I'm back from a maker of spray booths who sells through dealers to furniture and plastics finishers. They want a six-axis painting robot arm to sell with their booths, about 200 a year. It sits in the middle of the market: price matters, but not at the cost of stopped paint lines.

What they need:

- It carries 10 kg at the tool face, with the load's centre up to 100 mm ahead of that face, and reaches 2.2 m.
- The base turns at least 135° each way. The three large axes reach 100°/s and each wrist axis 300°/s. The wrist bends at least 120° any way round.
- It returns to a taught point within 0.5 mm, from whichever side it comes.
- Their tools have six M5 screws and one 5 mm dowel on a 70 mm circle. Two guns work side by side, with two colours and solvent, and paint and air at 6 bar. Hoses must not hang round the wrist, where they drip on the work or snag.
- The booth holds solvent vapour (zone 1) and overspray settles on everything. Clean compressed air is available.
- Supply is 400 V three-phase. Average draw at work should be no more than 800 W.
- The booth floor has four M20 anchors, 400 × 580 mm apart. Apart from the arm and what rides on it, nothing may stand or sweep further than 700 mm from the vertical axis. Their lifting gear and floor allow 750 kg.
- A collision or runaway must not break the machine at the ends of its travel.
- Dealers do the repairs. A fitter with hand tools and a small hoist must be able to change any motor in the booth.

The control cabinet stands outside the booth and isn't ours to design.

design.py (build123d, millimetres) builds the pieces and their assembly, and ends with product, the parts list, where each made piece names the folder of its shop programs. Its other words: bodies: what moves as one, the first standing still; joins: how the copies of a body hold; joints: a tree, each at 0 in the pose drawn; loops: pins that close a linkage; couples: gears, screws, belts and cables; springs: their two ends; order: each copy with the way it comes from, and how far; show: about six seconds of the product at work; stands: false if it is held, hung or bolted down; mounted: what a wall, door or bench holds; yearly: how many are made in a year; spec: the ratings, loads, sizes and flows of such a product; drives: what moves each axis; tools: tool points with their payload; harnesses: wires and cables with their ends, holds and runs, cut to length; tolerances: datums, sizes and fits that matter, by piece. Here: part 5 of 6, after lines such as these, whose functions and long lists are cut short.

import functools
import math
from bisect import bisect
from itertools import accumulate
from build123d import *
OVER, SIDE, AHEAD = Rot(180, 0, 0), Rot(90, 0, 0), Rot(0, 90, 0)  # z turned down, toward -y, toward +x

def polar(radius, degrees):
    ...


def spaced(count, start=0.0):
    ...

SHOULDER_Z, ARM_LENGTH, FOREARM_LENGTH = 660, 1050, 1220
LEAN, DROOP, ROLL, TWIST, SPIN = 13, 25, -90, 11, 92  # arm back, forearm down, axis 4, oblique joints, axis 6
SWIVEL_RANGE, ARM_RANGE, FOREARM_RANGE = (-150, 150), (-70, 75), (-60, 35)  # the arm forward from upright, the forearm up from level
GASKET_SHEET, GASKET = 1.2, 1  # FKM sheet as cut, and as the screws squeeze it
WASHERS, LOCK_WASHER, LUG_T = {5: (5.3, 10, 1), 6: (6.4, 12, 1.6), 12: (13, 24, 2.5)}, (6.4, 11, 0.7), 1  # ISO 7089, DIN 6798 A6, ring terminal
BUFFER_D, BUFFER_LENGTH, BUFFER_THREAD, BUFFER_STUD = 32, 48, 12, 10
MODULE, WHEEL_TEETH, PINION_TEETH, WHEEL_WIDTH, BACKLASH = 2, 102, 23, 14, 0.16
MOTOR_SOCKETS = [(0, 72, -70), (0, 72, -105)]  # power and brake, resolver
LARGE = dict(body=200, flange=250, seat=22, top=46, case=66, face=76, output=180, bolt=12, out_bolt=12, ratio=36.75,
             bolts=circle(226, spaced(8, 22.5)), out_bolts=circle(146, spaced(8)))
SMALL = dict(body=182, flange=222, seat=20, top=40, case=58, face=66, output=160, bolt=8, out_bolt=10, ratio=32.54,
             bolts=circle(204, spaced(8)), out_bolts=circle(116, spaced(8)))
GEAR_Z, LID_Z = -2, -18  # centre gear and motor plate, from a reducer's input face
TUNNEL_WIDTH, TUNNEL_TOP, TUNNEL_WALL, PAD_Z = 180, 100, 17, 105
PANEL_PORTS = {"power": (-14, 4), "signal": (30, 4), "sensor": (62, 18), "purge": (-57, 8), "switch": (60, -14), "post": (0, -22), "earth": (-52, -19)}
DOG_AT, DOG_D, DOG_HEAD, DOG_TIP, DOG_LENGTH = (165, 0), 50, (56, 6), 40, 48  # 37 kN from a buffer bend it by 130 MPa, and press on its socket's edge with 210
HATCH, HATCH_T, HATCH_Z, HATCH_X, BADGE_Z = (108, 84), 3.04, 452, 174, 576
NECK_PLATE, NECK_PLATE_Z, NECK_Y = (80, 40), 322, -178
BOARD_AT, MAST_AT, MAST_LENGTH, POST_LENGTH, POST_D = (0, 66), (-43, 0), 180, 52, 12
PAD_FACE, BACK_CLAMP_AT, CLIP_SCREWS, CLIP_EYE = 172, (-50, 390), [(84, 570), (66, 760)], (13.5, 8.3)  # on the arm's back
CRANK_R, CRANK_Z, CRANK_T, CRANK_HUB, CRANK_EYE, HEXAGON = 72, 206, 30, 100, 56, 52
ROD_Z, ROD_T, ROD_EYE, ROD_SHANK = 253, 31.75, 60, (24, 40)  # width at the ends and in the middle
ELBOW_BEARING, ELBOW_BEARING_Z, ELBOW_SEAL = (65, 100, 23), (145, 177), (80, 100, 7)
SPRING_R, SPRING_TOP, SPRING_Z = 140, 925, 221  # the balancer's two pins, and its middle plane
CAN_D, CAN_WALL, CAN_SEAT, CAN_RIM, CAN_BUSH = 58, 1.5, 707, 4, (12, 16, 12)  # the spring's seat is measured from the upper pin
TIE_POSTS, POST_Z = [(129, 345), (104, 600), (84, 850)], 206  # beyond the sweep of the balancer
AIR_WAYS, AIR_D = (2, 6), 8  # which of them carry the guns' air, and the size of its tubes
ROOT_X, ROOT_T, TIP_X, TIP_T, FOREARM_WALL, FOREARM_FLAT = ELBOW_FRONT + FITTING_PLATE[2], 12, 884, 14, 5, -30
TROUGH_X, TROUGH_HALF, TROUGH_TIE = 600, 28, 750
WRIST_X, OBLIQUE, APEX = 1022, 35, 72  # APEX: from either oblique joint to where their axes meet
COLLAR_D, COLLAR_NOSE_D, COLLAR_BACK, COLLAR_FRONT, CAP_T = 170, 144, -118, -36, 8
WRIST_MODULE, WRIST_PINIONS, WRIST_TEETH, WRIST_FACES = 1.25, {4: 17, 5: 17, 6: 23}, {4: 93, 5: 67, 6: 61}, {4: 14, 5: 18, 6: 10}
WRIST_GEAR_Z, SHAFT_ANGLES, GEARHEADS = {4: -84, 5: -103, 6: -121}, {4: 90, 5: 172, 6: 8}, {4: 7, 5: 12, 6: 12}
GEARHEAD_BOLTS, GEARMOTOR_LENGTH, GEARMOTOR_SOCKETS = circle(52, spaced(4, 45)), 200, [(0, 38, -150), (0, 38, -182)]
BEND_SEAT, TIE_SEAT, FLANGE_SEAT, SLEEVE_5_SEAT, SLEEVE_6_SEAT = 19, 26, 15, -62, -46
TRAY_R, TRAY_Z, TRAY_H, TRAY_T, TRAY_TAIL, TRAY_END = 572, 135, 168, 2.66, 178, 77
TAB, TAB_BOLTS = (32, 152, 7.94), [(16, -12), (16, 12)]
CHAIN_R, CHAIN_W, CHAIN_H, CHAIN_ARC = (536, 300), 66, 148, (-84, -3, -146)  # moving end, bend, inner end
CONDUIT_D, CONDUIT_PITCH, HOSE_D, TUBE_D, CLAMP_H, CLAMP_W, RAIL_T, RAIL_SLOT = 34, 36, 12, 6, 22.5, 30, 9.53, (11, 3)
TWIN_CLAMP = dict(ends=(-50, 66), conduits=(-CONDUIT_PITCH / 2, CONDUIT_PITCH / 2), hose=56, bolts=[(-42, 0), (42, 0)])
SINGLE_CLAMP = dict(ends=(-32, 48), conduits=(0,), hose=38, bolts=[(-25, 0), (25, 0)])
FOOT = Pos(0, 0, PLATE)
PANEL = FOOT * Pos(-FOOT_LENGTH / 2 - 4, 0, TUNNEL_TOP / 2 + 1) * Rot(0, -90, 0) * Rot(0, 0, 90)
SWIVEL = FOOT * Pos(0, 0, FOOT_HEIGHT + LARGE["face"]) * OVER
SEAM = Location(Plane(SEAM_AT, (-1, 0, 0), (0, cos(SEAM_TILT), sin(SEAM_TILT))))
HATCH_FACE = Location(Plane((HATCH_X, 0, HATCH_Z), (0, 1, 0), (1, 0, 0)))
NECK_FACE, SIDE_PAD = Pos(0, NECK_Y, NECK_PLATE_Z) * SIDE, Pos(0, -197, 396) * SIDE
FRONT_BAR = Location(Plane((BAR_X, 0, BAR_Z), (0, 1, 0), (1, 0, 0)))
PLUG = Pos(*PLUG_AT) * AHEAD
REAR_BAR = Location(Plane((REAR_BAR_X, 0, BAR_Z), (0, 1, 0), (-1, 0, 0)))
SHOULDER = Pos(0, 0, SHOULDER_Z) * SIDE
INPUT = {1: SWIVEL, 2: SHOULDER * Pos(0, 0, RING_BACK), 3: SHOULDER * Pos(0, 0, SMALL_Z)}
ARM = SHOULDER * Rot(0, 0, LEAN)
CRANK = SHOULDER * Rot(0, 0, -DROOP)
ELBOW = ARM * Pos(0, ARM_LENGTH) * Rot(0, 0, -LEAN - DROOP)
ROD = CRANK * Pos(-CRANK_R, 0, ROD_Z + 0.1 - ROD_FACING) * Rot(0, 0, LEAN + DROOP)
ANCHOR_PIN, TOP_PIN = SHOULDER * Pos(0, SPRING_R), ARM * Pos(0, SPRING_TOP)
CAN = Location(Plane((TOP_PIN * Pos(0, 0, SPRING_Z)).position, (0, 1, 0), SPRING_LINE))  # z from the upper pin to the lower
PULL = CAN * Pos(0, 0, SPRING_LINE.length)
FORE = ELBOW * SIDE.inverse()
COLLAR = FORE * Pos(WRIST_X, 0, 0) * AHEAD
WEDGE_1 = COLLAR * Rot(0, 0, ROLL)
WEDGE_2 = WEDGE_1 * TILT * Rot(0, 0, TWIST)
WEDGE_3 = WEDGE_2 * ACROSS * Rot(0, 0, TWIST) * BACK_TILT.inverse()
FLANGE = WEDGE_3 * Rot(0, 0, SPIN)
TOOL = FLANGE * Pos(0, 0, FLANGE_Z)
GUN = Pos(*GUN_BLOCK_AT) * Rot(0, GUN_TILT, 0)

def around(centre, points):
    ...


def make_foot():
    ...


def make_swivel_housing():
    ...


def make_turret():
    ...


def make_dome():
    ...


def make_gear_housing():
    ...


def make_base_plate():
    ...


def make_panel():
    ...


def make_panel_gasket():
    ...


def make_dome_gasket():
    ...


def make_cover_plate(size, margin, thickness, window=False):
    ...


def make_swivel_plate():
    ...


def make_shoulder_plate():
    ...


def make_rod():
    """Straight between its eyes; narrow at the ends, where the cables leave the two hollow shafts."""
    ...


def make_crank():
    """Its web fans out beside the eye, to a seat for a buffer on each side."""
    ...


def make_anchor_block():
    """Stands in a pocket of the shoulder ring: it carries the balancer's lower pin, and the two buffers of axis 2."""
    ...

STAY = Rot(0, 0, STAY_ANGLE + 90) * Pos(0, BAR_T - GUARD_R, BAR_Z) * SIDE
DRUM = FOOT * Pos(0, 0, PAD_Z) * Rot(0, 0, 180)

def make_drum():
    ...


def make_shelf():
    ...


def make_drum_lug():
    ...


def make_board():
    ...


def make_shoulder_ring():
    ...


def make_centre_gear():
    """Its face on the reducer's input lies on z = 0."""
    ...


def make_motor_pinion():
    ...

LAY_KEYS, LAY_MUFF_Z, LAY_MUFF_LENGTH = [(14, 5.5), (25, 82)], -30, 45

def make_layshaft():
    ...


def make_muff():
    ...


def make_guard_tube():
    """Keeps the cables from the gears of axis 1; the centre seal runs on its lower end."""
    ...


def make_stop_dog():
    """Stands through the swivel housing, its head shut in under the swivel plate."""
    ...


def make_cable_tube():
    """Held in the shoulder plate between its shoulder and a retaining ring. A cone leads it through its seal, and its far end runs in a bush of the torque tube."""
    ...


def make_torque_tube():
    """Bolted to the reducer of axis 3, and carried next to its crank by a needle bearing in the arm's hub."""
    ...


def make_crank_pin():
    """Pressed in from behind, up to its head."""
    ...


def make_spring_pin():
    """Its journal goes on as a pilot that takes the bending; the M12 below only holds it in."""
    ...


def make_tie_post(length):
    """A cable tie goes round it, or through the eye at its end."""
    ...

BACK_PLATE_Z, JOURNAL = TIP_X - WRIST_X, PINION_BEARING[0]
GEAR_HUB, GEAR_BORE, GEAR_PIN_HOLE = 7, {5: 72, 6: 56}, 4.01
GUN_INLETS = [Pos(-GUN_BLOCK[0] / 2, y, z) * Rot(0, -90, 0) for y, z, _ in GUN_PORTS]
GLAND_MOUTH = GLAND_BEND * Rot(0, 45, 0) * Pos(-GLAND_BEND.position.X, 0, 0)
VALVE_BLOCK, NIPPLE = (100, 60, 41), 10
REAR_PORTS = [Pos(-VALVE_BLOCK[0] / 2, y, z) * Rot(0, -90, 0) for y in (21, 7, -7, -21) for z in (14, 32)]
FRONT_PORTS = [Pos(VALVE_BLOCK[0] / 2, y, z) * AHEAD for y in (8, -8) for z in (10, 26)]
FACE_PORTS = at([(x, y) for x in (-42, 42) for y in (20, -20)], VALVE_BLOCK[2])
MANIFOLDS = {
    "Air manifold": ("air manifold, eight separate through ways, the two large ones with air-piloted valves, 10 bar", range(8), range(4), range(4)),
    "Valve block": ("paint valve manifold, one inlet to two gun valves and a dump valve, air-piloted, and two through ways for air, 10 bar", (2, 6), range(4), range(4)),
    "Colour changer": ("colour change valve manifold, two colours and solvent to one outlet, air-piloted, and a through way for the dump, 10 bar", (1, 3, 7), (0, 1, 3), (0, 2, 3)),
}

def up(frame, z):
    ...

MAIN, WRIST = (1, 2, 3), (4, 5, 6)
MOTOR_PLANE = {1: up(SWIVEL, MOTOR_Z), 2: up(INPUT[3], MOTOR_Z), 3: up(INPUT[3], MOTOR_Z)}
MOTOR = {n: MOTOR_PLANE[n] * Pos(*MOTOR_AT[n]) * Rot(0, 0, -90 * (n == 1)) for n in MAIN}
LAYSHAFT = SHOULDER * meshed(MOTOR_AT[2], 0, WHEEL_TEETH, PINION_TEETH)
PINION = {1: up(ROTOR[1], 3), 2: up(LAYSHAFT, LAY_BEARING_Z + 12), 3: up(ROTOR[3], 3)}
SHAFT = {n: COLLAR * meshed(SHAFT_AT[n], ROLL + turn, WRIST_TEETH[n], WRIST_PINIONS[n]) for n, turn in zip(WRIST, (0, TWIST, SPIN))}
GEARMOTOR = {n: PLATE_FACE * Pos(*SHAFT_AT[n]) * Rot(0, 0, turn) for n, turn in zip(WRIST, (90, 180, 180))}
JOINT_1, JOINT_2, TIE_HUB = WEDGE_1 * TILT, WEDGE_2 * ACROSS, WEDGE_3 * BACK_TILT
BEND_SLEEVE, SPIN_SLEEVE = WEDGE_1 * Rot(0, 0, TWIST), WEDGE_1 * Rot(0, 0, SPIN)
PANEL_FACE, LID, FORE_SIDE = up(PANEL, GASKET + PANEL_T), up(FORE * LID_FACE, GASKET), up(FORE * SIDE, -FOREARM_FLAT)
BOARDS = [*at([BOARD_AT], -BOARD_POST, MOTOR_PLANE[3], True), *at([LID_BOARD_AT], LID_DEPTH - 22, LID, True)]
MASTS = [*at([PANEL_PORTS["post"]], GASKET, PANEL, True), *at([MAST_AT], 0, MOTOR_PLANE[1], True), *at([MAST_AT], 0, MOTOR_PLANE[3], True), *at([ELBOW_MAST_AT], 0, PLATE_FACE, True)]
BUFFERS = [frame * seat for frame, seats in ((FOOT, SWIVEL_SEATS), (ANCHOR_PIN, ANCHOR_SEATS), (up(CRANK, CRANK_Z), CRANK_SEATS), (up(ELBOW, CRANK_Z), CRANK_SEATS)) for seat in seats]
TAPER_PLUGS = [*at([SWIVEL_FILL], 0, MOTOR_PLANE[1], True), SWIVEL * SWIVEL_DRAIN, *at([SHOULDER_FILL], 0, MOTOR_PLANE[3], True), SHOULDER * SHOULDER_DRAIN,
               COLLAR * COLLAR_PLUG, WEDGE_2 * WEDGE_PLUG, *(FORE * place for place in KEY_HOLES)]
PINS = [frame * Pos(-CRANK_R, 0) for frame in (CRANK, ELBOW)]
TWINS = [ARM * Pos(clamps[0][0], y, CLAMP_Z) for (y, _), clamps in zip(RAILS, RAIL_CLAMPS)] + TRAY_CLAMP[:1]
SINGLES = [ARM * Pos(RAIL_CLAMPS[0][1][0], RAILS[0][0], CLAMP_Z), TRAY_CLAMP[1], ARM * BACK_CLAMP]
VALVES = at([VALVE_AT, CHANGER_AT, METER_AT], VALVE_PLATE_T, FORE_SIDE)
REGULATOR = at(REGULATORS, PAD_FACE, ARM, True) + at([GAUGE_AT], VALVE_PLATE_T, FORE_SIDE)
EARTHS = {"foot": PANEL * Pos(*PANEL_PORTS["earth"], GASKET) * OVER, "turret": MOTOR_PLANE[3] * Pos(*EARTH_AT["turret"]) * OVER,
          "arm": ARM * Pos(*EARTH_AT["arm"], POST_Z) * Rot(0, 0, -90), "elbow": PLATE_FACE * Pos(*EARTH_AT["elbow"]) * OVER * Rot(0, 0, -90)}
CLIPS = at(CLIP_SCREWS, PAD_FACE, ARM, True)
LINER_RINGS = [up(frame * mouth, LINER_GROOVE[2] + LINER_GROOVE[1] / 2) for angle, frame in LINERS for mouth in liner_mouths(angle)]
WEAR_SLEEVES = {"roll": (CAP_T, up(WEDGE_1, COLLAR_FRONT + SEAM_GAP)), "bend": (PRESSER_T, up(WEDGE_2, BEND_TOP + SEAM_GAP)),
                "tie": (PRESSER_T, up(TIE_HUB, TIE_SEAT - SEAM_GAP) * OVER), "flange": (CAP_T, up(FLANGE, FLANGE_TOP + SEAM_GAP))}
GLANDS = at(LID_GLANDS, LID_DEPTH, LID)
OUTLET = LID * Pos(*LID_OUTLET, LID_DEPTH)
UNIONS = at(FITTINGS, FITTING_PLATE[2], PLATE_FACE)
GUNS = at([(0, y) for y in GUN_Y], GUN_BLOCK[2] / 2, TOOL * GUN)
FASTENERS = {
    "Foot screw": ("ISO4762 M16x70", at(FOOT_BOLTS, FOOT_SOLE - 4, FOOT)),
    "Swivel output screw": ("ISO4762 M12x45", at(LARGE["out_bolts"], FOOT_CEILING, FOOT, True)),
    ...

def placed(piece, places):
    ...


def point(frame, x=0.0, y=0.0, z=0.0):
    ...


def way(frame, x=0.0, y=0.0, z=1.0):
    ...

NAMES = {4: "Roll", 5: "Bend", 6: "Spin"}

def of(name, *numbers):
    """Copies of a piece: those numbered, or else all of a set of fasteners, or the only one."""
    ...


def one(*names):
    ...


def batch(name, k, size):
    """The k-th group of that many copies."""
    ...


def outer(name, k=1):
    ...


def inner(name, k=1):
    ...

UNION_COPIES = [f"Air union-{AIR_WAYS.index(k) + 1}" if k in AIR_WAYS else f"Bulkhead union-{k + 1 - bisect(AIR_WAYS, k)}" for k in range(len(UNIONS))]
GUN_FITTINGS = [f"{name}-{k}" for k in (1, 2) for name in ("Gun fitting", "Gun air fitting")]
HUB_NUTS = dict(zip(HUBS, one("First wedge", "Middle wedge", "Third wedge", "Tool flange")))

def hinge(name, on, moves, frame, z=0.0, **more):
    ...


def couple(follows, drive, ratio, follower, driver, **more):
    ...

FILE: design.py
# The controller also keeps the forearm 25 degrees off the vertical arm's line (where weight and payload put 12.5 kN on the rod), and buffers stop both cranks at 22.
JOINTS = [
    hinge("axis 1", "foot", "turret", SWIVEL * OVER, -30, range=list(SWIVEL_RANGE)),
    hinge("axis 2", "turret", "arm", INPUT[2] * OVER, -30, range=[a + LEAN for a in ARM_RANGE], after={"axis 3": DROOP}),  # with the forearm level
    hinge("axis 3", "turret", "crank", INPUT[3], 30, range=[a + DROOP for a in FOREARM_RANGE]),
    hinge("elbow", "arm", "forearm", ELBOW, ELBOW_BEARING_Z[1] - 4),
    hinge("rod eye", "crank", "rod", ROD, ROD_T / 2),
    hinge("balancer eye", "arm", "can", TOP_PIN, SPRING_Z),
    {"name": "balancer stroke", "type": "slide", "on": "can", "moves": "pull rod", "at": point(CAN, z=CAN_SEAT), "axis": way(CAN)},
    hinge("axis 4", "forearm", "first wedge", WEDGE_1, COLLAR_FRONT - 4),
    hinge("axis 5", "first wedge", "middle wedge", JOINT_1, BEND_SEAT + 4),  # half a turn bends the wrist 140 degrees
    hinge("axis 5 follower", "middle wedge", "third wedge", JOINT_2 * OVER, -TIE_SEAT - 4),
    hinge("axis 6", "third wedge", "flange", WEDGE_3, FLANGE_SEAT + 4),
    *[hinge(f"input {n}", "turret", f"input {n}", INPUT[n], 20) for n in MAIN],
    *[hinge(f"rotor {n}", "turret", f"rotor {n}", MOTOR[n], -70) for n in MAIN],
    *[hinge(f"shaft {n}", "forearm", f"shaft {n}", SHAFT[n], BACK_PLATE_Z + 10) for n in WRIST],
    *[hinge(f"gear {n}", "forearm", f"gear {n}", COLLAR, WRIST_GEAR_Z[n]) for n in (5, 6)],  # no bearing of their own: they ride on their sleeves
    hinge("bend sleeve", "first wedge", "bend sleeve", COLLAR, SLEEVE_5_SEAT + 4),
    hinge("spin sleeve", "first wedge", "spin sleeve", COLLAR, SLEEVE_6_SEAT + 4),  # its bearing sits in the bend sleeve, on the same axis
    hinge("idler 1", "first wedge", "idler 1", JOINT_1, TIE_SEAT + 2.5),
    hinge("idler 2", "third wedge", "idler 2", JOINT_2 * OVER, -TIE_SEAT - 2.5),
]
LOOPS = [{"between": ["rod", "forearm"], "at": point(ROD, 0, ARM_LENGTH, ROD_T / 2), "axis": way(ROD)},
         {"between": ["pull rod", "turret"], "at": point(PULL), "axis": way(SHOULDER)},
         *[{"between": [sleeve, f"gear {n}"], "at": point(frame, GEAR_BORE[n] / 2, 0, WRIST_GEAR_Z[n] - GEAR_HUB / 2), "axis": way(frame)}
           for n, sleeve, frame in ((5, "bend sleeve", BEND_SLEEVE), (6, "spin sleeve", SPIN_SLEEVE))]]
COUPLES = [
    couple("input 1", "axis 1", -LARGE["ratio"], "Reducer input-1", "Reducer output-1", unit=True),
    couple("input 2", "axis 2", LARGE["ratio"], "Reducer input-2", "Reducer output-2", unit=True),
    couple("input 3", "axis 3", -SMALL["ratio"], "Small reducer input-1", "Small reducer output-1", unit=True),
    *[couple(f"rotor {n}", f"input {n}", -WHEEL_TEETH / PINION_TEETH, f"Motor pinion-{n}", f"Centre gear-{n}") for n in MAIN],
    couple("axis 5 follower", "axis 5", -1, "Tie hub-1", "Tie gear-1"),
    couple("bend sleeve", "axis 5", 1, "Bend sleeve-1", "Bend hub-1"),
    couple("idler 2", "axis 6", 1, "Idler-2", "Output gear-1"),
    couple("idler 1", "idler 2", 1, "Idler-1", "Idler-2"),
    couple("spin sleeve", "idler 1", 1, "Spin sleeve-1", "Idler-1"),
    *[couple(f"shaft {n}", drive, -WRIST_TEETH[n] / WRIST_PINIONS[n], f"{NAMES[n]} pinion-1", wheel) for n, drive, wheel in ((4, "axis 4", "Roll sleeve-1"), (5, "gear 5", "Bend gear-1"), (6, "gear 6", "Spin gear-1"))],
]
# At full reach, weight and payload ask 1530 N m of axis 2: the spring takes 590, the rod leads 390 to axis 3, and 550 are left for its motor
DRIVES = [
    *[{"joint": f"axis {n}", "by": [f"Motor-{n}", f"Motor rotor-{n}"], "rated": rated, "peak": peak, "speed": 112, "brake": True} for n, rated, peak in ((1, 880, 2500), (2, 880, 2500), (3, 490, 1200))],
    *[{"joint": f"axis {n}", "by": one(f"{NAMES[n]} motor", f"{NAMES[n]} motor output"), "rated": rated, "peak": peak, "speed": speed, "brake": True, **({"with": "axis 4"} if n > 4 else {})}
      for n, rated, peak, speed in ((4, 55, 130, 465), (5, 65, 130, 350), (6, 30, 60, 535))],
]


# ================================================================ order of assembly
def put(copies, frame=None, travel=60, side=1):
    """A step that brings copies in against the z of a frame (side -1: along it)."""
    return {"put": [copies] if isinstance(copies, str) else copies, **({"from": way(frame, z=side), "travel": travel} if frame is not None else {})}


def screw(name, *numbers):
    """Steps that drive a set of fasteners, one for each direction."""
    size, places = FASTENERS[name]
    sets = {}
    for k in numbers or range(1, len(places) + 1):
        sets.setdefault(tuple(round(v, 3) for v in way(places[k - 1])), []).append(k)
    return [put(of(name, *ks), places[ks[0] - 1], int(size.partition("x")[2] or 8) + 2) for ks in sets.values()]


def group(name, steps, frame, travel, side=1):
    return [{"group": name, "steps": steps}, put("@" + name, frame, travel, side)]


def bearing(name, k=1):
    return [outer(name, k), inner(name, k)]


def centre_gear(n):
    return [put(f"Centre gear-{n}", INPUT[n], 70, -1), *screw("Centre gear screw", *range(4 * n - 3, 4 * n + 1))]


def motor(n):
    hub, lock = ("Layshaft coupling-1", 4) if n == 2 else (f"Motor pinion-{n}", n)
    steps = [put([f"Motor-{n}", f"Motor rotor-{n}"]), put(hub, MOTOR[n]), *screw("Pinion set screw", lock)]
    return [*group(f"motor {n}", steps, MOTOR[n], 600 if n == 1 else 260, -1), *screw("Motor screw", *range(4 * n - 3, 4 * n + 1))]


def buffers(pair):
    return [put(f"Stop buffer-{k}", BUFFERS[k - 1], BUFFER_STUD + 2) for k in (2 * pair - 1, 2 * pair)]


def plugged(*numbers):
    return [put(f"Taper plug-{k}", TAPER_PLUGS[k - 1], 12) for k in numbers]


def earthed(k):
    return [put(f"Earth lock washer-{k}", list(EARTHS.values())[k - 1], 20), *screw("Earth screw", k)]


def idler(k, hub, frame):
    return [put(hub), put(bearing("Idler", k + 2), frame, 45, -1), put(bearing("Idler", k), frame, 40, -1), put(f"Shim 71-{k}", frame, 40, -1), put(f"Bore ring 71-{k}", frame, 40, -1),
            put(f"Shim 60-{2 * k + 1}", frame, 40, -1), put(f"Idler-{k}", frame, 70, -1), put(f"Shim 60-{2 * k + 2}", frame, 40), put(f"Shaft ring 60-{k + 1}", frame, 40)]


def sleeved(hub, travel):
    """A wedge, or the tool flange, gets its wear sleeve and is screwed onto its hub."""
    frame = WEAR_SLEEVES[hub][1]
    return group(f"{hub} nut", [put(HUB_NUTS[hub]), put(f"{hub.title()} wear sleeve-1", frame, 15, -1)], frame, travel)


def liner(k, copy, frame, side=1):
    return group(f"liner {k}", [put(copy), *(put(f"Liner ring-{n}", LINER_RINGS[n - 1], 10, -1) for n in (2 * k - 1, 2 * k))], frame, 40, side)


def pinion(n):
    k = n - 3
    return [*group(f"sleeve {k}", [put(f"{NAMES[n]} pinion sleeve-1"), put(f"Pinion bearing-{k}", COLLAR), put(f"Pinion bearing-{n}", COLLAR, 20, -1)], COLLAR, 60, -1),
            put(f"Pinion washer-{k}", COLLAR), put(f"{NAMES[n]} pinion-1", COLLAR, 130), put(f"Pinion washer-{n}", COLLAR, 40, -1), put(f"Drive shaft-{k}", COLLAR, 40, -1), *screw("Shaft pin", k)]


LEVEL = Location()
FOOT_STEPS = [
    put("Foot-1"), *buffers(1),
    *group("drum", [put("Drum-1"), put(batch("Drum lug", 1, 4), LEVEL, 20, -1), put(one("Chain shelf", "End bracket"), LEVEL, 180), *screw("End bracket screw")], LEVEL, 90), *screw("Drum screw"),
]
PANEL_STEPS = [put("Connector panel-1"), *[put(copy, PANEL) for copy in one("Power socket", "Signal socket", "Sensor socket", "Purge inlet")], put(["Purge switch-1", "Cable mast-1"], PANEL, 30, -1), *earthed(1)]
SWIVEL_STEPS = [
    put("Swivel housing-1"), put(of("Swivel dowel"), LEVEL), put(["Reducer case-1", "Reducer output-1", "Reducer input-1"], SWIVEL), *screw("Reducer screw", *range(1, 9)),
    put("Stop dog-1", LEVEL, 90), *centre_gear(1), put("Swivel plate-1", LEVEL), put("Guard tube-1", LEVEL, 130), put("Centre seal-1", SWIVEL), *plugged(1, 2), put("Cable mast-2", LEVEL),
    put("Turret-1", LEVEL, 220), *screw("Swivel screw"), *group("foot", FOOT_STEPS, SWIVEL, 200), *screw("Swivel output screw"), put("Foot seal-1", SWIVEL),
]
GEAR_HOUSING_STEPS = [
    put("Gear housing-1"), *plugged(4), *screw("Housing dowel", 1, 2), put(of("Housing dowel", 3, 4), SHOULDER, 30, -1),
    *group("reducer 3", [put(one("Small reducer case", "Small reducer output", "Small reducer input")),
                         *group("torque tube", [put("Torque tube-1"), put("Cable tube seal-1", SHOULDER, 20, -1), put("Cable tube bush-1", SHOULDER, 25)], SHOULDER, 60), *screw("Tube screw")], SHOULDER, 290, -1),
    *screw("Small reducer screw"), *centre_gear(3),
    *group("layshaft", [put("Layshaft-1"), put(bearing("Layshaft"), SHOULDER), put(one("Short key", "Long key"), LAYSHAFT * AHEAD), put("Motor pinion-2", SHOULDER), *screw("Pinion set screw", 2)], SHOULDER, 120),
]
SHOULDER_STEPS = [
    put("Shoulder ring-1"), *screw("Ring dowel"), put(["Reducer case-2", "Reducer output-2", "Reducer input-2"], SHOULDER, 80), *screw("Reducer screw", *range(9, 17)), *centre_gear(2),
    *group("gear housing", GEAR_HOUSING_STEPS, SHOULDER, 180, -1), put("Centre seal-2", SHOULDER, 100),
]
# Both cups are pressed in while the bare arm lies on the anvil; the second cone follows the shaft
ARM_STEPS = [
    put("Vertical arm-1"), *screw("Cover dowel"), put(outer("Elbow", 2), ARM, 120), put(bearing("Elbow"), ARM, 40, -1), put("Elbow seal-1", ARM, 30, -1),
    put("Tube bearing-1", ARM, 50, -1), put(of("Tie post", 1, 2, 3), ARM, 100),
]

BALANCER_STEPS = [
    put("Spring can-1"), *group("gland", [put("Can gland-1"), put("Can bush-1", CAN)], CAN, 30), put("Balancing spring-1", CAN, 700, -1),
    *group("piston", [put("Pull rod-1"), put("Piston-1", CAN, 30, -1)], CAN, 760, -1), put("Can cap-1", CAN, 30, -1), *screw("Pull rod nut"),
    *[step for k in (1, 2) for step in group(f"eye {k}", [put(f"Spring eye-{k}"), put(f"Eye bearing-{k}", ARM)], CAN, 30, 2 * k - 3)],
]
SPIN_STEPS = [put("Spin sleeve-1"), *(put(copies, COLLAR, 110, -1) for copies in ("Shim 60-2", bearing("Flange"), "Shim 60-1", "Shaft ring 60-1", "Shaft ring 60-5", "Tail cage-1", "Shaft ring 60-4"))]
SLEEVE_STEPS = [
    put("Roll sleeve-1"), put(bearing("Middle"), COLLAR), put("Shim 96-1", COLLAR), put("Bore ring 96-1", COLLAR), put("Shim 80-2", COLLAR), put("Bend sleeve-1", COLLAR, 100),
    put("Shim 80-1", COLLAR, 60, -1), put("Shaft ring 80-1", COLLAR, 60, -1), put(bearing("Middle", 3), COLLAR, 40, -1),
    *group("spin sleeve", SPIN_STEPS, COLLAR, 140), put("Shim 76-1", COLLAR), put("Bore ring 76-1", COLLAR),
    put("Bend gear-1", COLLAR, 60, -1), *screw("Gear pin", 1, 2, 3, 4), put("Spin gear-1", COLLAR, 30, -1), *screw("Gear pin", 5, 6, 7, 8), put("Shim 110-1", COLLAR), put(bearing("Roll"), COLLAR),
]
PINION_STEPS = [put("Back plate-1"), put("Sleeve seal-1", COLLAR), *screw("Collar dowel"), *[step for n in WRIST for step in pinion(n)]]
WRIST_STEPS = [
    put("Wrist collar-1"), *plugged(5), put("Shim 126-1", COLLAR), *group("sleeves", SLEEVE_STEPS, COLLAR, 110), put("Collar cap-1", COLLAR), *screw("Cap screw", *range(1, 7)), put("Roll seal-1", COLLAR),
    *group("pinions", PINION_STEPS, COLLAR, 70, -1),
]
WEDGE_STEPS = [
    *liner(1, "End liner-1", COLLAR), *sleeved("roll", 80), *screw("Roll dowel"),
    *screw("Tie gear dowel"), put("Tie shim-1", JOINT_1), *group("tie gear", idler(1, "Tie gear-1", JOINT_1), JOINT_1, 50), *screw("Tie gear screw"),
    put("Bend hub-1", JOINT_1), put(one("Shim 90", "Shim 106"), JOINT_1), put(bearing("Bend"), JOINT_1), put("Bend presser-1", JOINT_1), *screw("Presser screw", *range(1, 9)), put("Bend seal-1", JOINT_1),
    *liner(3, "Middle liner-1", JOINT_1), *sleeved("bend", 90), *screw("Wedge dowel", 1, 2, 3), *plugged(6),
    *group("tie hub", idler(2, "Tie hub-1", TIE_HUB), JOINT_2, 50, -1), put(["Shim 80-3", "Shim 96-2"], JOINT_2, 40, -1), put(bearing("Middle", 2), JOINT_2, 40, -1),
    put("Tie presser-1", JOINT_2, 40, -1), *screw("Presser screw", *range(9, 17)), put("Tie seal-1", JOINT_2, 40, -1),
    *liner(2, "End liner-2", JOINT_2, -1), *sleeved("tie", 70), *screw("Wedge dowel", 4, 5, 6),
    put("Output gear-1", FLANGE), put(["Shim 60-7", "Shim 76-2"], FLANGE), put(bearing("Flange", 2), FLANGE), put("Flange cap-1", FLANGE), *screw("Cap screw", *range(7, 15)), put("Flange seal-1", FLANGE),
    *sleeved("flange", 40), *screw("Wedge dowel", 7, 8, 9), *screw("Flange dowel"),
]
PLATE_STEPS = [
    put("Fitting plate-1"), *screw("Forearm dowel"), *[put(copy, COLLAR) for copy in UNION_COPIES], put("Cable mast-4", COLLAR, 30, -1), *earthed(4),
    *[put(one(f"{NAMES[n]} motor", f"{NAMES[n]} motor output"), COLLAR, 60, -1) for n in WRIST], *screw("Gearhead screw"), put(of("Shaft coupling", 1, 2, 3), COLLAR),
]
GUN_STEPS = [
    put("Gun block-1"), *[put(copy, TOOL * GUN * GUN_INLETS[0]) for copy in GUN_FITTINGS], put(of("Paint port ring", 1, 2) + of("Air port ring", 1, 2), GUNS[0]),
    *[put([f"Spray gun-{k}", f"Gun nozzle-{k}", f"Gun cap-{k}"], GUNS[0]) for k in (1, 2)], *screw("Gun washer"), *screw("Gun screw"),
    *screw("Block dowel"), put("Gun bracket-1", TOOL * SIDE), *screw("Block screw"), put("Adapter-1", TOOL, 30, -1), *screw("Bracket screw"),
]
TRAY_STEPS = [put("Tray wall-1"), put("Tray floor-1", LEVEL, 20, -1), put(batch("Tab", 1, 4), LEVEL, TAB[1])]
ORDER = [
    put("Base plate-1"), *group("swivel", SWIVEL_STEPS, LEVEL, 60), *screw("Foot screw"),
    *group("chain guard", [put("Chain guard-1"), put(of("Tab", 5, 6, 7), LEVEL, TAB[1])], LEVEL, 720),
    put("Rear bar-1", REAR_BAR), *screw("Bar bolt", 3, 4), *screw("Tab screw", 11, 12, 13, 14),
    put("Neck plate-1", NECK_FACE, 20), *screw("Neck plate screw"), put("Plug ring-1", PLUG), put("Test plug-1", PLUG), *motor(1),
    *group("shoulder", SHOULDER_STEPS, SHOULDER, 140), *screw("Ring screw"),
    *group("shoulder plate", [put("Shoulder plate-1"), put("Cable tube-1", SHOULDER), put("Shaft ring 36-1", SHOULDER, 20, -1), *plugged(3)], SHOULDER, 450, -1), *screw("Housing screw"),
    put("Cable mast-3", SHOULDER, 30, -1), put(batch("Board post", 1, 4), BOARDS[0]), put("Measuring board-1", BOARDS[0]), *screw("Board screw", 1, 2, 3, 4), *motor(2), *motor(3),
    put("Panel gasket-1", PANEL), *group("panel", PANEL_STEPS, PANEL, 200), *screw("Panel screw"), *earthed(2),
    *group("anchor block", [put("Anchor block-1"), *buffers(2)], SHOULDER, 60), *screw("Anchor screw"), put("Shoulder seal-1", SHOULDER, 110),
    *group("arm", ARM_STEPS, ARM, 120), *screw("Arm washer"), *screw("Arm screw"),
    *group("elbow", [put("Elbow housing-1"), put("Elbow shaft-1", ARM), *screw("Elbow screw")], ARM, 130, -1),
    put("Cone spacer-1", ARM, 130), put(inner("Elbow", 2), ARM, 120), put("Elbow spacer-1", ARM, 100),
    *[step for k in (1, 2) for step in (*group(f"crank {k}", [put(f"Crank-{k}"), put(f"Crank pin-{k}", ARM, 90, -1), *buffers(k + 2)], ARM, 100), put(f"Lock nut-{k}", ARM, 70))],
    *group("balancer", BALANCER_STEPS, ARM, 110), put(of("Spring pin", 1, 2), ARM, 120),
    put(of("Rod washer", 1, 2), ARM), *group("rod", [put("Link rod-1"), put(of("Rod bearing", 1, 2), ARM)], ARM, 60), put(of("Rod washer", 3, 4), ARM), put(of("Shaft ring 35", 1, 2), ARM),
    *group("wrist motors", PLATE_STEPS, COLLAR, 220), *screw("Plate screw"), *screw("Plate edge screw"), *earthed(3),
    put("Forearm-1", COLLAR, 670), *screw("Forearm screw"), *group("collar", WRIST_STEPS, COLLAR, 660), *screw("Collar screw"), *plugged(7, 8, 9), *WEDGE_STEPS,
    put("Lid gasket-1", LID), *group("lid", [put("Elbow lid-1"), put("Conduit gland-1", LID), put("Conduit gland-2", LID), put("Purge outlet-1", LID), put("Measuring board-2", BOARDS[1]), *screw("Board screw", 5, 6, 7, 8)], LID, 60), *screw("Lid screw"),
    put("Arm cover-1", ARM), *screw("Cover screw"),
    put("Dome gasket-1", SHOULDER, 260, -1), put("Dome-1", SHOULDER, 260, -1), *screw("Dome screw"), put("Hatch gasket-1", HATCH_FACE), put("Hatch-1", HATCH_FACE), *screw("Hatch screw"),
    *group("frame", [put("Front bar-1"), put(of("Spoke", 1, 2), FRONT_BAR), put("Stay-1", REAR_BAR)], STAY * AHEAD, 300), *screw("Bar bolt", 1, 2),
    *group("tray", TRAY_STEPS, FRONT_BAR, 800), *screw("Tab screw", *range(1, 11)), {"put": ["Energy chain-1"], "in_place": "threaded"}, *screw("Chain screw"),
    put(one("Lower rail", "Upper rail"), ARM), *screw("Rail screw"),
    put(one("Air regulator", "Air regulator knob"), REGULATOR[0], 20), *[put([f"Paint regulator-{k}", f"Paint regulator bonnet-{k}"], REGULATOR[k], 20) for k in (1, 2)], *screw("Regulator screw", *range(1, 7)),
    {"group": "valves", "steps": [put("Valve plate-1"), put(one(*MANIFOLDS), ARM), *screw("Valve screw"), put(["Paint regulator-3", "Paint regulator bonnet-3"], ARM), *screw("Regulator screw", 7, 8)]},
    {"put": ["@valves"], "path": [[0, -8, 0], [0, -8, -300]]},
    *screw("Valve plate screw"), *group("guns", GUN_STEPS, TOOL, 40), *screw("Adapter screw"), put("Hose guard-1", ARM), *screw("Guard screw"),
    put(of("Twin clamp half", 1, 3) + of("Single clamp half", 1), ARM), put(of("Twin clamp half", 2, 4) + of("Single clamp half", 2), ARM),
    put("Single clamp half-5", SINGLES[2]), put("Single clamp half-6", SINGLES[2]), *screw("Clamp washer"), *screw("Clamp screw"), put(of("Tube clip", 1, 2), CLIPS[0], 20), *screw("Clip screw"),
    put(["Twin clamp half-6", "Single clamp half-4"], LEVEL), put(["Twin clamp half-5", "Single clamp half-3"], LEVEL), *screw("Tray clamp screw"), *screw("Tray clamp washer"), *screw("Tray clamp nut"),
]


# ================================================================ cables and hoses
# Rails, all from the control cabinet, whose stop chain and purge monitor cut the drives:
#   400 V three-phase, one drive a motor: 4.5 A (13 A peak) for axes 1 to 3, 1.3 A (4 A peak) for axes 4 to 6; power socket, then six single wires a motor
#   24 V for the spring brakes, one switched output each: 0.8 A and 0.4 A, among those wires
#   24 V, 0.3 A and RS-485 for the two measuring boards: signal socket, bus cable to the turret's board, and on to the elbow's
#   each resolver: excited and read by the nearer board, through its own screened cable
#   screens: the drain wire of each resolver and bus cable has a pin in both plugs. The boards join these pins to their plated fixing holes, and the one in the lid has an earth wire too
#   purge: a differential switch in the foot, which reads it against the booth, and a flow switch in the outlet, on intrinsically safe loops with a socket and screened blue cable of their own.
#     The drives are released only when five times the rooms' volume has left by the outlet, and stay on only while both switches are made
#   earth: foot, turret, arm and elbow each have a screw and a wire of their own, crimped with one motor's earth wire into a 2.5 mm2 contact
# Two looms, which part at plugs under the dome. One is made up on the connector panel and drawn up the guard tube as that goes on; the other on the fitting plate, and drawn down the arm.
# They lie untwisted at the middle of each axis' travel. Axis 1, the worst, twists 340 mm by 440 degrees a metre: the single wires bear 2100, the thin cables 450 and 500
# Purge air: inlet on the foot, guard tube, turret, cable tube, vertical arm, elbow shaft, elbow, relief valve in the elbow lid
# Only air passes through the purged elbow: a tube for each gun, whose air also lifts its needle, and six pilots from the solenoid valves in the cabinet. The air manifold hands them on.
#   colour changer: a valve each for two colours and solvent, on three pilots; from there through the dosing regulator, on the fourth, to the valve block
#   valve block: a paint valve for each gun, on the trigger pilot, which also opens the guns' air in the air manifold; and the dump valve, on the sixth
# Paint, solvent and the dump's return stay outside the castings. The two colours pass regulators on the arm, which the air regulator pilots
BUS_NETS, BUS_COLOURS = ("+24V", "GND", "SCREEN", "BUS_A", "BUS_B"), ("brown", "blue", "grey", "white", "green")
LENGTHS = {
    ("resolver 4", "channel 4"): 250, ("resolver 5", "channel 5"): 275, ("resolver 6", "channel 6"): 275, ("booth 1", "tray 1"): 2158, ("tray 1", "low 1"): 590,
    ("fork 1", "union 5"): 120, ("fork 1", "union 6"): 120, ("fork 1", "union 7"): 105, ("fork 1", "union 8"): 110,
    ("booth 2", "tray 2"): 2095, ("tray 2", "low 2"): 580, ("fork 2", "union 1"): 110, ("fork 2", "union 2"): 110,
    ("fork 2", "union 3"): 120, ("fork 2", "union 4"): 125, ("tray 3", "low 3"): 570, ("tray 4", "low 4"): 630, ("tray 5", "low 5"): 600,
    ("low 5", "regulator"): 740, ("Feed 1", "port"): 150, ("Feed 2", "port"): 155, ("Feed 3", "port"): 145, ("Feed 4", "port"): 150, ("Feed 5", "port"): 145,
    ("Feed 6", "port"): 145, ("Feed 7", "port"): 150, ("Feed 8", "port"): 150, ("Dump line", "port"): 580, ("Colour pilot 1", "port"): 375,
    ("Trigger pilot", "port"): 360, ("Dump pilot", "port"): 135, ("arch", "gun 1"): 105, ("arch", "gun 2"): 125, ("arch", "gun 3"): 110, ("arch", "gun 4"): 125,
    ("paint", "tray 4"): 2211, ("air", "link 1"): 418, ("link 1", "link 2"): 302, ("link 2", "link 3"): 566, ("link 3", "link 4"): 392, ("link 4", "tray 5"): 525,
    ("resolver 1", "channel 1"): 550, ("resolver 2", "channel 2"): 155, ("resolver 3", "channel 3"): 155, ("low 4", "back"): 585, ("back", "regulator 1"): 135,
    ("back", "regulator 2"): 140, ("colour 1", "clip 1"): 260, ("colour 2", "clip 1"): 140, ("clip 1", "clip 2"): 194, ("clip 2", "doser 1"): 495,
    ("Inlet line", "port"): 175, ("Pilot air 1", "port"): 135, ("Pilot air 2", "port"): 270, ("solvent", "tray 3"): 2050,
    ("valve 1", "trough"): 130, ("valve 2", "trough"): 140, ("valve 3", "trough"): 130, ("valve 4", "trough"): 140, ("clip 2", "doser 2"): 570,
    ("high 1", "gland 1"): 975, ("high 2", "gland 2"): 1040, ("gland 1", "fork 1"): 356, ("gland 2", "fork 2"): 425, ("power", "foot"): 130, ("foot", "turret"): 550,
    ("signal", "foot"): 135, ("sensor", "foot"): 150, ("foot earth", "foot"): 155, ("switch", "sensor"): 160, ("turret", "fork"): 190, ("turret", "motor 1"): 370,
    ("turret", "motor 2"): 450, ("turret", "motor 3"): 505, ("turret", "turret earth"): 445, ("fork", "wrist plug"): 160, ("fork", "flow plug"): 180,
    ("fork", "bus in"): 490, ("wrist plug", "shoulder"): 155, ("shoulder", "post 1"): 860, ("flow plug", "shoulder"): 200, ("bus out", "shoulder"): 265,
    ("post 1", "post 2"): 265, ("post 1", "arm earth"): 120, ("post 2", "post 3"): 260, ("post 3", "elbow"): 495, ("elbow", "elbow earth"): 145,
    ("elbow", "motor 4"): 325, ("elbow", "motor 5"): 225, ("elbow", "motor 6"): 225, ("elbow", "bus end"): 525, ("elbow", "outlet"): 450, ("high 3", "fork 3"): 875,
    ("fork 3", "meter"): 63, ("fork 3", "return"): 63, ("Gun air 1", "port"): 41, ("Gun air 2", "port"): 41, ("Colour pilot 2", "port"): 320,
    ("Solvent pilot", "port"): 340, ("low 1", "high 1"): 972, ("low 2", "high 2"): 972, ("low 3", "high 3"): 974, ("Dosing pilot", "port"): 325, ("Outlet line", "port"): 570,
}


def resolver_nets(n):
    return "EXC", "GND", f"SIN{n}", "VMID", f"COS{n}", "VMID", "SCREEN"


def end(copy, by, frame, z=0.0, **more):
    return {"on": copy, "by": by, "at": point(frame, z=z), "out": way(frame), "row": way(frame, 1, 0, 0), **more}


def hold(how, copy, frame, place, along):
    return {how: copy, "at": point(frame, *place), "along": way(frame, *along)}


def via(frame, *places):
    return [point(frame, *place) for place in places]


def lay(*stations, **more):
    """A run, with the free length put in after each end or hold."""
    names, steps = [s for s in stations if isinstance(s, str)], []
    for s in stations:
        steps += [s, LENGTHS.get((s, names[names.index(s) + 1]), 0)] if s in names[:-1] else [s]
    return {"via": steps, **more}


def motor_plug(n, k):
    copy, frame, places = (f"Motor-{n}", MOTOR[n], MOTOR_SOCKETS) if n in MAIN else (f"{NAMES[n]} motor-1", GEARMOTOR[n], GEARMOTOR_SOCKETS)
    return end(copy, ("Mini-Fit 2x3", "Micro-Fit 2x4")[k], frame * Pos(*places[k]) * SIDE.inverse(), keyed="by the length and label of its lead")


def board_plug(board, k):
    return {"board": f"Measuring board-{board}", "ref": f"J{k}", "keyed": "by the length and label of its lead"}


def motor_wires(n, start, first, stop, onto=0):
    """The six wires of a motor, from the pins after first to those after onto."""
    size, amps, brake = ("0.75", 4.5, 0.8) if n in MAIN else ("0.5", 1.3, 0.4)
    cores = [("U", "black", amps), ("V", "brown", amps), ("W", "grey", amps), ("PE", "green-yellow", 0), ("BRAKE", "red", brake), ("RETURN", "white", brake)]
    return [[f"{net}{n}", f"{start}.{first + k}", f"{stop}.{onto + k}", f"{size} mm2 {colour} PTFE flex 600 V", a] for k, (net, colour, a) in enumerate(cores, 1)]


def earth_wire(n, start, stop):
    return [f"PE{n}", start, stop, f"{1.5 if n < 3 else 1} mm2 green-yellow PTFE flex"]


def switch_cable(net, start, pins, stop):
    return {"kind": "2x0.14 blue screened robot cable", "from": start, "to": stop, "cores": [[f"{net}_{pole}", a, b, colour, 0.01] for pole, a, b, colour in zip("AB", pins, "12", ("brown", "blue"))]}


def parting_plugs(other, turn=Location(), **more):
    """Each pair is clipped to a motor's end cover."""
    return {name: {**end(copy, by, Pos(x, 247, 560) * turn, **more), "mates": f"{other}.{name}"}
            for name, copy, by, x in (("wrist plug", "Motor-2", "Mini-Fit 2x10", -16), ("flow plug", "Motor-3", "Micro-Fit 2x1", 66))}


def signal_cable(size, start, stop, nets, colours):
    """Twisted pairs in a braid, whose drain wire is the net SCREEN."""
    return {"kind": f"{len(nets) - 1}x{size} screened robot cable, twisted pairs and drain wire", "from": start, "to": stop, "cores": [[net, str(k), str(k), colour, 0.15] for k, (net, colour) in enumerate(zip(nets, colours), 1)]}


def resolver_lead(n, board, socket, after, points):
    a, b = f"resolver {n}", f"channel {n}"
    return {"name": f"Resolver {n}", "after": after, "ends": {a: motor_plug(n, 1), b: board_plug(board, socket)}, "runs": [lay(a, *points, b)],
            "cables": [signal_cable(0.14, a, b, resolver_nets(socket - 2), ("red", "black", "yellow", "blue", "white", "brown", "grey"))]}


def hose(colour, start, stop, d=TUBE_D):
    return {"kind": f"{colour} PA hose", "d": d, "from": start, "to": stop}


def tube(name, colour, start, stop, points, d=TUBE_D):
    return {"name": name, "ends": {name: start, "port": stop}, "runs": [lay(name, *points, "port")], "cables": [hose(colour, name, "port", d)]}


def port(valve, ports, k):
    return end(one(*MANIFOLDS)[valve - 1], "fitting", VALVES[valve - 1] * ports[k], NIPPLE)


def nipple(k, side):
    """One of the two small ports of a regulator. On a paint regulator, side 1 takes the pilot air and side -1 is the outlet."""
    return end(f"Paint regulator-{k}" if k else "Air regulator-1", "fitting", REGULATOR[k] * Pos(0, side * 11, 10) * AHEAD, 24)


def in_chain(z, out=0):
    """The coupling at which the booth's hoses are plugged on, and the way from there through the energy chain."""
    (far, near), (start, bend, stop) = CHAIN_R, CHAIN_ARC
    loop = around(polar((far + near) / 2, bend), [polar((far - near) / 2 + out, bend + a) for a in (180, 135, 90, 45)])
    points = [polar(near - out, a) for a in range(stop, bend - 10, 18)] + loop + [polar(far + out, a) for a in range(bend, start, -11)]
    points = [[round(x), round(y), z] for x, y in points]
    return end("Energy chain-1", "fitting", Rot(0, 0, stop) * Pos(near - out, 0, z) * SIDE.inverse()), points[1:]


def clamped(kind, half, frame, x):
    return hold("by", f"{kind} clamp half-{half}", frame, (x, 0, 0), (0, 1, 0))


X, Y, Z = (1, 0, 0), (0, 1, 0), (0, 0, 1)
LUGS = {f"{link} earth": end(f"Earth screw-{k}", "ring M6", up(place, LOCK_WASHER[2]) * OVER * AHEAD, after=f"Earth lock washer-{k}") for k, (link, place) in enumerate(EARTHS.items(), 1)}
MAIN_HARNESS = {
    "name": "Main", "after": "@panel",
    "ends": {**{name: end("Connector panel-1", by, PANEL_FACE * Pos(*PANEL_PORTS[name]) * OVER, 10, drawn=f"{name.title()} socket-1", after="Cable mast-1")
                for name, by in (("power", "M40 36"), ("signal", "M23 12"), ("sensor", "M12 4"))},
             "switch": end("Purge switch-1", "lead", PANEL * Pos(*PANEL_PORTS["switch"], GASKET) * OVER, 44, after="Cable mast-1"),
             **{name: LUGS[name] for name in ("foot earth", "turret earth")}, **{f"motor {n}": motor_plug(n, 0) for n in MAIN}, "bus in": board_plug(1, 1), **parting_plugs("Arm", OVER)},
    "holds": {"foot": {**hold("tie", "Cable mast-1", MASTS[0], (0, -15, 125), Z), "after": "Cable mast-1"}, "turret": hold("tie", "Cable mast-2", MASTS[1], (14, 0, 165), Z),
              "fork": {"at": [0, 150, 474], "along": Y}},
    "runs": [lay("power", "foot", [-100, 0, 66], [-35, 0, 84], [0, 0, 160], [0, 0, 280], "turret"), lay("turret", [-20, 50, 478], "fork", cover="ties"),
             lay("signal", "foot"), lay("sensor", "foot"), lay("foot earth", [-300, -22, 92], "foot"), lay("switch", [-255, 62, 68], "sensor"),
             lay("fork", [-8, 232, 488], "wrist plug"), lay("fork", [45, 232, 488], "flow plug"), lay("fork", [-45, 228, 486], [-62, 258, 560], [-66, 232, 650], [-50, 140, 728], "bus in"),
             lay("turret", [0, -10, 468], [70, 0, 455], [125, 50, 400], [125, 110, 345], "motor 1", cover="braid"),
             lay("turret", [-60, 30, 472], [-135, 72, 495], [-145, 78, 570], [-138, 90, 655], [-100, 102, 684], "motor 2", cover="braid"),
             lay("turret", [20, 25, 474], [130, 66, 488], [145, 78, 570], [138, 90, 655], [100, 102, 684], "motor 3", cover="braid"),
             lay("turret", [25, 20, 470], [128, 54, 484], [148, 58, 570], [125, 52, 645], "turret earth")],
    "wires": [*(wire for n in MAIN for wire in motor_wires(n, "power", 6 * n - 6, f"motor {n}")), *(wire for n in WRIST for wire in motor_wires(n, "power", 6 * n - 6, "wrist plug", 6 * n - 24)),
              *(earth_wire(n, f"power.{6 * n - 2}", stop) for n, stop in enumerate(("foot earth.1", "turret earth.1", "wrist plug.19", "wrist plug.20"), 1))],
    "cables": [signal_cable(0.14, "signal", "bus in", BUS_NETS, BUS_COLOURS), switch_cable("PURGE", "sensor", "12", "switch"), switch_cable("FLOW", "sensor", "34", "flow plug")],
}
ARM_HARNESS = {
    "name": "Arm", "after": "@wrist motors",
    "ends": {**parting_plugs("Main", fitted_in_place=True), "bus out": board_plug(1, 2), "bus end": board_plug(2, 1), "outlet": end("Purge outlet-1", "M8 3", OUTLET * OVER, 18),
             **{name: LUGS[name] for name in ("arm earth", "elbow earth")}, **{f"motor {n}": {**motor_plug(n, 0), "after": "Shaft coupling-1"} for n in WRIST}},
    "holds": {"shoulder": hold("tie", "Cable mast-3", MASTS[2], (12, 0, 130), Z), "elbow": {**hold("tie", "Cable mast-4", MASTS[3], (0, 12, 135), Z), "after": "Shaft coupling-1"},
              **{f"post {k}": hold("tie", f"Tie post-{k}", ARM, (x, y, POST_Z + POST_LENGTH + 6), Y) for k, (x, y) in enumerate(TIE_POSTS, 1)}},
    "runs": [lay("wrist plug", [-20, 240, 640], "shoulder", *via(ARM, (2, 1, 20), (-3, -2, 235), (25, 14, 283), (85, 80, 282), (120, 220, 270)), "post 1"), lay("post 1", "post 2", "post 3", cover="ties"),
             lay("post 3", *via(ARM, (66, ARM_LENGTH - 85, 276), (24, ARM_LENGTH - 20, 283), (-4, ARM_LENGTH + 3, 235)), *via(FORE, (0, -115, 0), (16, -68, 0)), "elbow"),
             lay("flow plug", [40, 246, 635], [-10, 218, 660], "shoulder"), lay("bus out", [-8, 130, 738], [18, 190, 708], [4, 220, 672], "shoulder"),
             lay("post 1", "arm earth"), lay("elbow", point(FORE, 150, -60, 0), "elbow earth"),
             lay("elbow", *via(FORE, (115, -48, 25), (128, -36, 88), (100, 25, 100), (56, 62, 92)), "motor 4", cover="braid"),
             lay("elbow", *via(FORE, (112, -52, 12), (122, -76, 48), (76, -84, 56)), "motor 5", cover="braid"), lay("elbow", *via(FORE, (112, -52, -12), (122, -76, -48), (76, -84, -56)), "motor 6", cover="braid"),
             lay("elbow", *via(FORE, (112, -46, -25), (116, -32, -90), (40, 0, -102), (-60, 40, -60), (-100, 50, 20)), "bus end"),
             lay("elbow", *via(FORE, (112, -46, 25), (114, -30, 90), (40, -10, 104), (-60, -36, 86), (-120, -42, 48)), "outlet")],
    "wires": [*(wire for n in WRIST for wire in motor_wires(n, "wrist plug", 6 * n - 24, f"motor {n}")), earth_wire(3, "wrist plug.19", "arm earth.1"), earth_wire(4, "wrist plug.20", "elbow earth.1"),
              ["PE4>SCREEN", "elbow earth.1", "bus end.6", "0.5 mm2 pink PTFE flex"]],
    "cables": [signal_cable(0.14, "bus out", "bus end", BUS_NETS, BUS_COLOURS), switch_cable("FLOW", "flow plug", "12", "outlet")],
}
RESOLVER_LEADS = [
    resolver_lead(1, 1, 4, "Motor-3", [[118, 130, 385], [122, 170, 460], [132, 195, 540], [122, 195, 620], [70, 185, 690], [10, 130, 705]]),
    resolver_lead(2, 1, 3, "Motor-3", [[-66, 140, 680], [-40, 105, 701]]),
    resolver_lead(3, 1, 5, "Motor-3", [[66, 140, 680], [42, 105, 701]]),
    resolver_lead(4, 2, 4, "Lid gasket-1", via(FORE, (-20, 72, 78), (-70, 80, 60), (-110, 50, 5))),
    resolver_lead(5, 2, 3, "Lid gasket-1", via(FORE, (-20, -66, 48), (-65, -35, 55), (-110, 10, 45))),
    resolver_lead(6, 2, 5, "Lid gasket-1", via(FORE, (-20, -66, -48), (-65, -35, -55), (-110, 10, -45))),
]
FEEDS = [(colour, AIR_D if k in AIR_WAYS else TUBE_D) for k, colour in enumerate(("white", "clear", "blue", "blue") * 2)]


def supply(k):
    """Four air tubes from the booth to the fitting plate: through the chain, up the arm in a conduit, and through the elbow."""
    x, side, (source, chain) = TWIN_CLAMP["conduits"][k], 2 * k - 1, in_chain(172 + 30 * k, 12)
    booth, tray, low, high, gland, fork = (f"{name} {k + 1}" for name in ("booth", "tray", "low", "high", "gland", "fork"))
    ways = range(4 - 4 * k, 8 - 4 * k)
    unions = {f"union {n + 1}": end(UNION_COPIES[n], "fitting", UNIONS[n] * OVER, 22, after="Cable mast-4") for n in ways}
    return {"name": f"Supply {k + 1}", "ends": {booth: source, **unions},
            "holds": {tray: clamped("Twin", 5, TWINS[2], x), low: clamped("Twin", 1, TWINS[0], x), high: clamped("Twin", 3, TWINS[1], x),
                      gland: hold("by", f"Conduit gland-{k + 1}", GLANDS[k] * GLAND_MOUTH, (0, 0, 13), Z), fork: {"at": point(FORE, 85, -66, side * 88), "along": way(FORE, *X)}},
            "runs": [lay(booth, *chain, tray, cover="ties"),
                     lay(tray, [x - 49, -450, 473], [x - 5, -362, 583], low, high, [-350 + x, -338, 1790 + x], [-510, -320, 1815 + x], [-660 - x, -270, 1750 + x], [-700 - x, -170, 1660], [-610 - x, -60 + x, 1670], gland, cover="conduit 25"),
                     lay(gland, *via(GLANDS[k], (2, 0, 17), (0, 0, -2), (0, 0, -40)), *via(FORE, (-80, -62, -66 + 75 * k), (10, -62, side * 90)), fork, cover="ties"), *(lay(fork, union) for union in unions)],
            "cables": [hose(FEEDS[n][0], booth, union, FEEDS[n][1]) for n, union in zip(ways, unions)]}


AIR_Z, AIR_OUT = 236, -20
SOLVENT_WAY, PAINT_WAY, AIR_WAY = in_chain(232, 12), in_chain(160, -10), in_chain(AIR_Z, AIR_OUT)
AIR_TIES = {f"link {k}": {"by": "tape", **hold("on", "Energy chain-1", Rot(0, 0, a), (CHAIN_R[side] + (1 - 2 * side) * AIR_OUT, 0, AIR_Z), Y)}
            for k, (side, a) in enumerate(((1, -74), (1, -22), (0, -18), (0, -60)), 1)}
REGULATOR_INLETS = [end(copy, "fitting", frame * Pos(0, 0, 30) * AHEAD.inverse(), 27) for copy, frame in zip(("Air regulator-1", "Paint regulator-1", "Paint regulator-2"), REGULATOR)]
DRESS = [
    supply(0), supply(1),
    {"name": "Solvent", "ends": {"solvent": SOLVENT_WAY[0], "meter": port(3, REAR_PORTS, 1), "return": port(3, REAR_PORTS, 3)},
     "holds": {**{name: clamped("Twin", half, frame, TWIN_CLAMP["hose"]) for name, half, frame in zip(("low 3", "high 3", "tray 3"), (1, 3, 5), TWINS)},
               "fork 3": {"at": point(FORE, 112, -71, -150), "along": way(FORE, *X)}},
     "runs": [lay("solvent", *SOLVENT_WAY[1], "tray 3", [0, -455, 473], [62, -362, 600], "low 3", "high 3", [-290, -340, 1800], [-480, -290, 1790], [-620, -220, 1700], [-580, -130, 1610],
                  *via(FORE, (-150, -70, -175), (0, -65, -160)), "fork 3", cover="sleeve"), lay("fork 3", "meter"), lay("fork 3", "return")],
     "cables": [hose("black", "solvent", name) for name in ("meter", "return")]},
    {"name": "Paint supply", "ends": {"paint": PAINT_WAY[0], "regulator 1": REGULATOR_INLETS[1], "regulator 2": REGULATOR_INLETS[2]},
     "holds": {"tray 4": clamped("Single", 3, SINGLES[1], 0), "low 4": clamped("Single", 1, SINGLES[0], 0), "back": clamped("Single", 5, SINGLES[2], 0)},
     "runs": [lay("paint", *PAINT_WAY[1], [-90, -540, 168], "tray 4"),
              lay("tray 4", [-125, -455, 465], [-100, -362, 575], "low 4", *via(ARM, (-128, 205, 330), (-200, 310, 285), (-215, 365, 195), (-145, 388, 142)), "back", cover="conduit 25"),
              lay("back", "regulator 1"), lay("back", "regulator 2")],
     "cables": [hose("clear", "paint", f"regulator {k}", 8) for k in (1, 2)]},
    {"name": "Air", "ends": {"air": AIR_WAY[0], "regulator": REGULATOR_INLETS[0]},
     "holds": {**AIR_TIES, "tray 5": clamped("Single", 3, SINGLES[1], SINGLE_CLAMP["hose"]), "low 5": clamped("Single", 1, SINGLES[0], SINGLE_CLAMP["hose"])},
     "runs": [lay("air", *AIR_WAY[1][:3], "link 1", *AIR_WAY[1][4:6], "link 2", *AIR_WAY[1][7:12], "link 3", *AIR_WAY[1][13:16], "link 4", *AIR_WAY[1][17:], [-60, -518, 215], [-150, -535, 215], "tray 5"),
              lay("tray 5", [-215, -530, 375], [-175, -440, 495], [-62, -345, 600], "low 5",
                  *via(ARM, (-100, 230, 322), (-172, 345, 285), (-180, 320, 185), (-90, 250, 142)), "regulator")],
     "cables": [hose("black", "air", "regulator", HOSE_D)]},
    {"name": "Colours", "ends": {**{f"colour {k}": nipple(k, -1) for k in (1, 2)}, **{f"doser {k}": port(3, FACE_PORTS, 2 * k - 2) for k in (1, 2)}},
     "holds": {f"clip {k}": hold("by", f"Tube clip-{k}", CLIPS[k - 1], (CLIP_EYE[0], 0, CLIP_EYE[1]), Y) for k in (1, 2)},
     "runs": [lay("colour 1", *via(ARM, (162, 400, 150), (150, 490, 145)), "clip 1"), lay("colour 2", point(ARM, 142, 495, 163), "clip 1"), lay("clip 1", "clip 2"),
              *(lay("clip 2", *via(ARM, (95, 850, 160 - 8 * k), (160, 915, 150 - 8 * k), (205, 840, 140 - 8 * k), (135, 790, 138 - 8 * k)), f"doser {k}") for k in (1, 2))],
     "cables": [hose("clear", f"colour {k}", f"doser {k}") for k in (1, 2)]},
]
TUBES = [
    *[tube(f"Feed {k + 1}", colour, end(UNION_COPIES[k], "fitting", UNIONS[k], 16), port(1, REAR_PORTS, k), [], d) for k, (colour, d) in enumerate(FEEDS)],
    *[tube(f"Gun air {k}", "blue", port(1, FRONT_PORTS, front), port(2, REAR_PORTS, rear), [], AIR_D) for k, front, rear in ((1, 0, 2), (2, 2, 6))],
    tube("Colour pilot 2", "blue", port(1, FRONT_PORTS, 3), port(3, FRONT_PORTS, 1), via(FORE, (500, -72, -48), (470, -76, -110), (385, -80, -150)), 4),
    tube("Dump line", "clear", port(2, FACE_PORTS, 0), port(3, FRONT_PORTS, 3), via(FORE, (560, -135, 0), (585, -115, -110), (475, -80, -234), (370, -70, -215))),
    tube("Colour pilot 1", "clear", port(1, FACE_PORTS, 3), port(3, FRONT_PORTS, 0), via(FORE, (475, -120, -70), (480, -80, -155), (390, -52, -175))),
    tube("Dosing pilot", "red", port(1, FACE_PORTS, 1), nipple(3, 1), via(FORE, (378, -120, -70), (380, -105, -185), (335, -54, -226)), 4),
    tube("Inlet line", "blue", port(3, REAR_PORTS, 7), end("Paint regulator-3", "fitting", REGULATOR[3] * Pos(0, 0, 30) * AHEAD.inverse(), 27), via(FORE, (130, -71, -210), (170, -70, -238))),
    tube("Outlet line", "clear", nipple(3, -1), port(2, FACE_PORTS, 3), via(FORE, (350, -62, -258), (480, -100, -270), (610, -125, -150), (620, -135, -55))),
    tube("Pilot air 1", "black", nipple(0, -1), nipple(1, 1), via(ARM, (162, 270, 162), (154, 318, 162)), 4),
    tube("Pilot air 2", "black", nipple(0, 1), nipple(2, 1), via(ARM, (166, 245, 168), (172, 330, 170), (146, 420, 170)), 4),
    tube("Solvent pilot", "white", port(1, FACE_PORTS, 0), port(3, FACE_PORTS, 3), via(FORE, (378, -135, 14), (385, -160, -50), (320, -150, -150))),
    tube("Trigger pilot", "green", port(1, FACE_PORTS, 2), port(2, FACE_PORTS, 2), via(FORE, (462, -118, 50), (500, -70, 115), (580, -100, 85), (612, -118, 42)), 4),
    tube("Dump pilot", "red", port(1, FRONT_PORTS, 1), port(2, FACE_PORTS, 1), via(FORE, (498, -85, -2), (512, -122, -12)), 4),
]
# paint and air for each gun: along the trough, through the hollow wrist, and over the bracket
GUN_LINES = {
    "name": "Gun lines",
    "ends": {**{f"valve {k + 1}": port(2, FRONT_PORTS, k) for k in range(4)}, **{f"gun {k + 1}": end(GUN_FITTINGS[k], "fitting", TOOL * GUN * GUN_INLETS[k], 15) for k in range(4)}},
    "holds": {"trough": hold("tie", "Hose guard-1", FORE, (TROUGH_TIE, FOREARM_FLAT + 8.5, 0), X), "arch": {"at": point(TOOL, -28, 4, 45), "along": way(TOOL, -1, 0, 1)}},
    "runs": [*(lay(f"valve {k}", point(FORE, 692, -21, 6 if k < 3 else -6), "trough") for k in (1, 2, 3, 4)), lay("trough", point(FORE, TIP_X), point(COLLAR), point(WEDGE_2, z=APEX - 6), point(WEDGE_3), point(TOOL, z=-10), "arch"),
             *(lay("arch", point(TOOL * GUN * GUN_INLETS[k], -22, 0, 62), f"gun {k + 1}") for k in range(4))],
    "cables": [hose(colour, f"valve {k}", f"gun {k}", d) for k, (colour, d) in enumerate((("blue", TUBE_D), ("white", AIR_D)) * 2, 1)],
}
HARNESSES = [MAIN_HARNESS, ARM_HARNESS, *RESOLVER_LEADS, *DRESS, *TUBES, GUN_LINES]
STROKES = [((-40, 35, 15, 40, 35, 40), 1.4), ((40, 35, 15, -40, 55, 0), 1.6), ((40, 50, 50, -40, 20, 0), 0.8), ((-40, 50, 50, 40, 20, 10), 1.6), ((0, 0, 0, 0, 0, 0), 1.4)]

if __name__ == "__main__":
    assembly = Compound(children=[
        Location() * make_base_plate(),  # Base plate-1
        FOOT * make_foot(),  # Foot-1
        PANEL * make_panel_gasket(),  # Panel gasket-1
        up(PANEL, GASKET) * make_panel(),  # Connector panel-1
        DRUM * make_drum(),  # Drum-1
        Pos(0, 0, TRAY_Z) * make_shelf(),  # Chain shelf-1
        *placed(make_drum_lug(), [up(FOOT, PAD_Z) * Rot(0, 0, a) for a in spaced(4, 45)]),  # Drum lug
        SWIVEL * make_swivel_housing(),  # Swivel housing-1
        SWIVEL * make_swivel_plate(),  # Swivel plate-1

        SWIVEL * Pos(*DOG_AT) * make_stop_dog(),  # Stop dog-1
        *placed(make_centre_gear(), [up(INPUT[n], GEAR_Z) for n in MAIN]),  # Centre gear
        *placed(make_motor_pinion(), PINION.values()),  # Motor pinion
        MOTOR_PLANE[1] * make_guard_tube(),  # Guard tube-1
        MOTOR_PLANE[3] * make_cable_tube(),  # Cable tube-1
        *placed(make_tie_post(MAST_LENGTH), MASTS),  # Cable mast
        *placed(make_board(), BOARDS),  # Measuring board
        Location() * make_turret(),  # Turret-1
        SEAM * make_dome_gasket(),  # Dome gasket-1
        up(SEAM, GASKET) * make_dome(),  # Dome-1
        HATCH_FACE * make_cover_plate(HATCH, 8, GASKET_SHEET, True),  # Hatch gasket-1
        up(HATCH_FACE, GASKET) * make_cover_plate(HATCH, 8, HATCH_T),  # Hatch-1
        NECK_FACE * make_cover_plate(NECK_PLATE, 7, HATCH_T),  # Neck plate-1
        SHOULDER * make_shoulder_ring(),  # Shoulder ring-1
        SHOULDER * make_gear_housing(),  # Gear housing-1
        INPUT[3] * make_shoulder_plate(),  # Shoulder plate-1
        LAYSHAFT * make_layshaft(),  # Layshaft-1
        up(LAYSHAFT, LAY_MUFF_Z) * make_muff(),  # Layshaft coupling-1
        CRANK * make_torque_tube(),  # Torque tube-1
        *placed(make_crank(), [up(CRANK, CRANK_Z), up(ELBOW, CRANK_Z)]),  # Crank
        *placed(make_crank_pin(), PINS),  # Crank pin
        ROD * make_rod(),  # Link rod-1
        ANCHOR_PIN * make_anchor_block(),  # Anchor block-1
        *placed(make_spring_pin(), [ANCHOR_PIN, TOP_PIN]),  # Spring pin
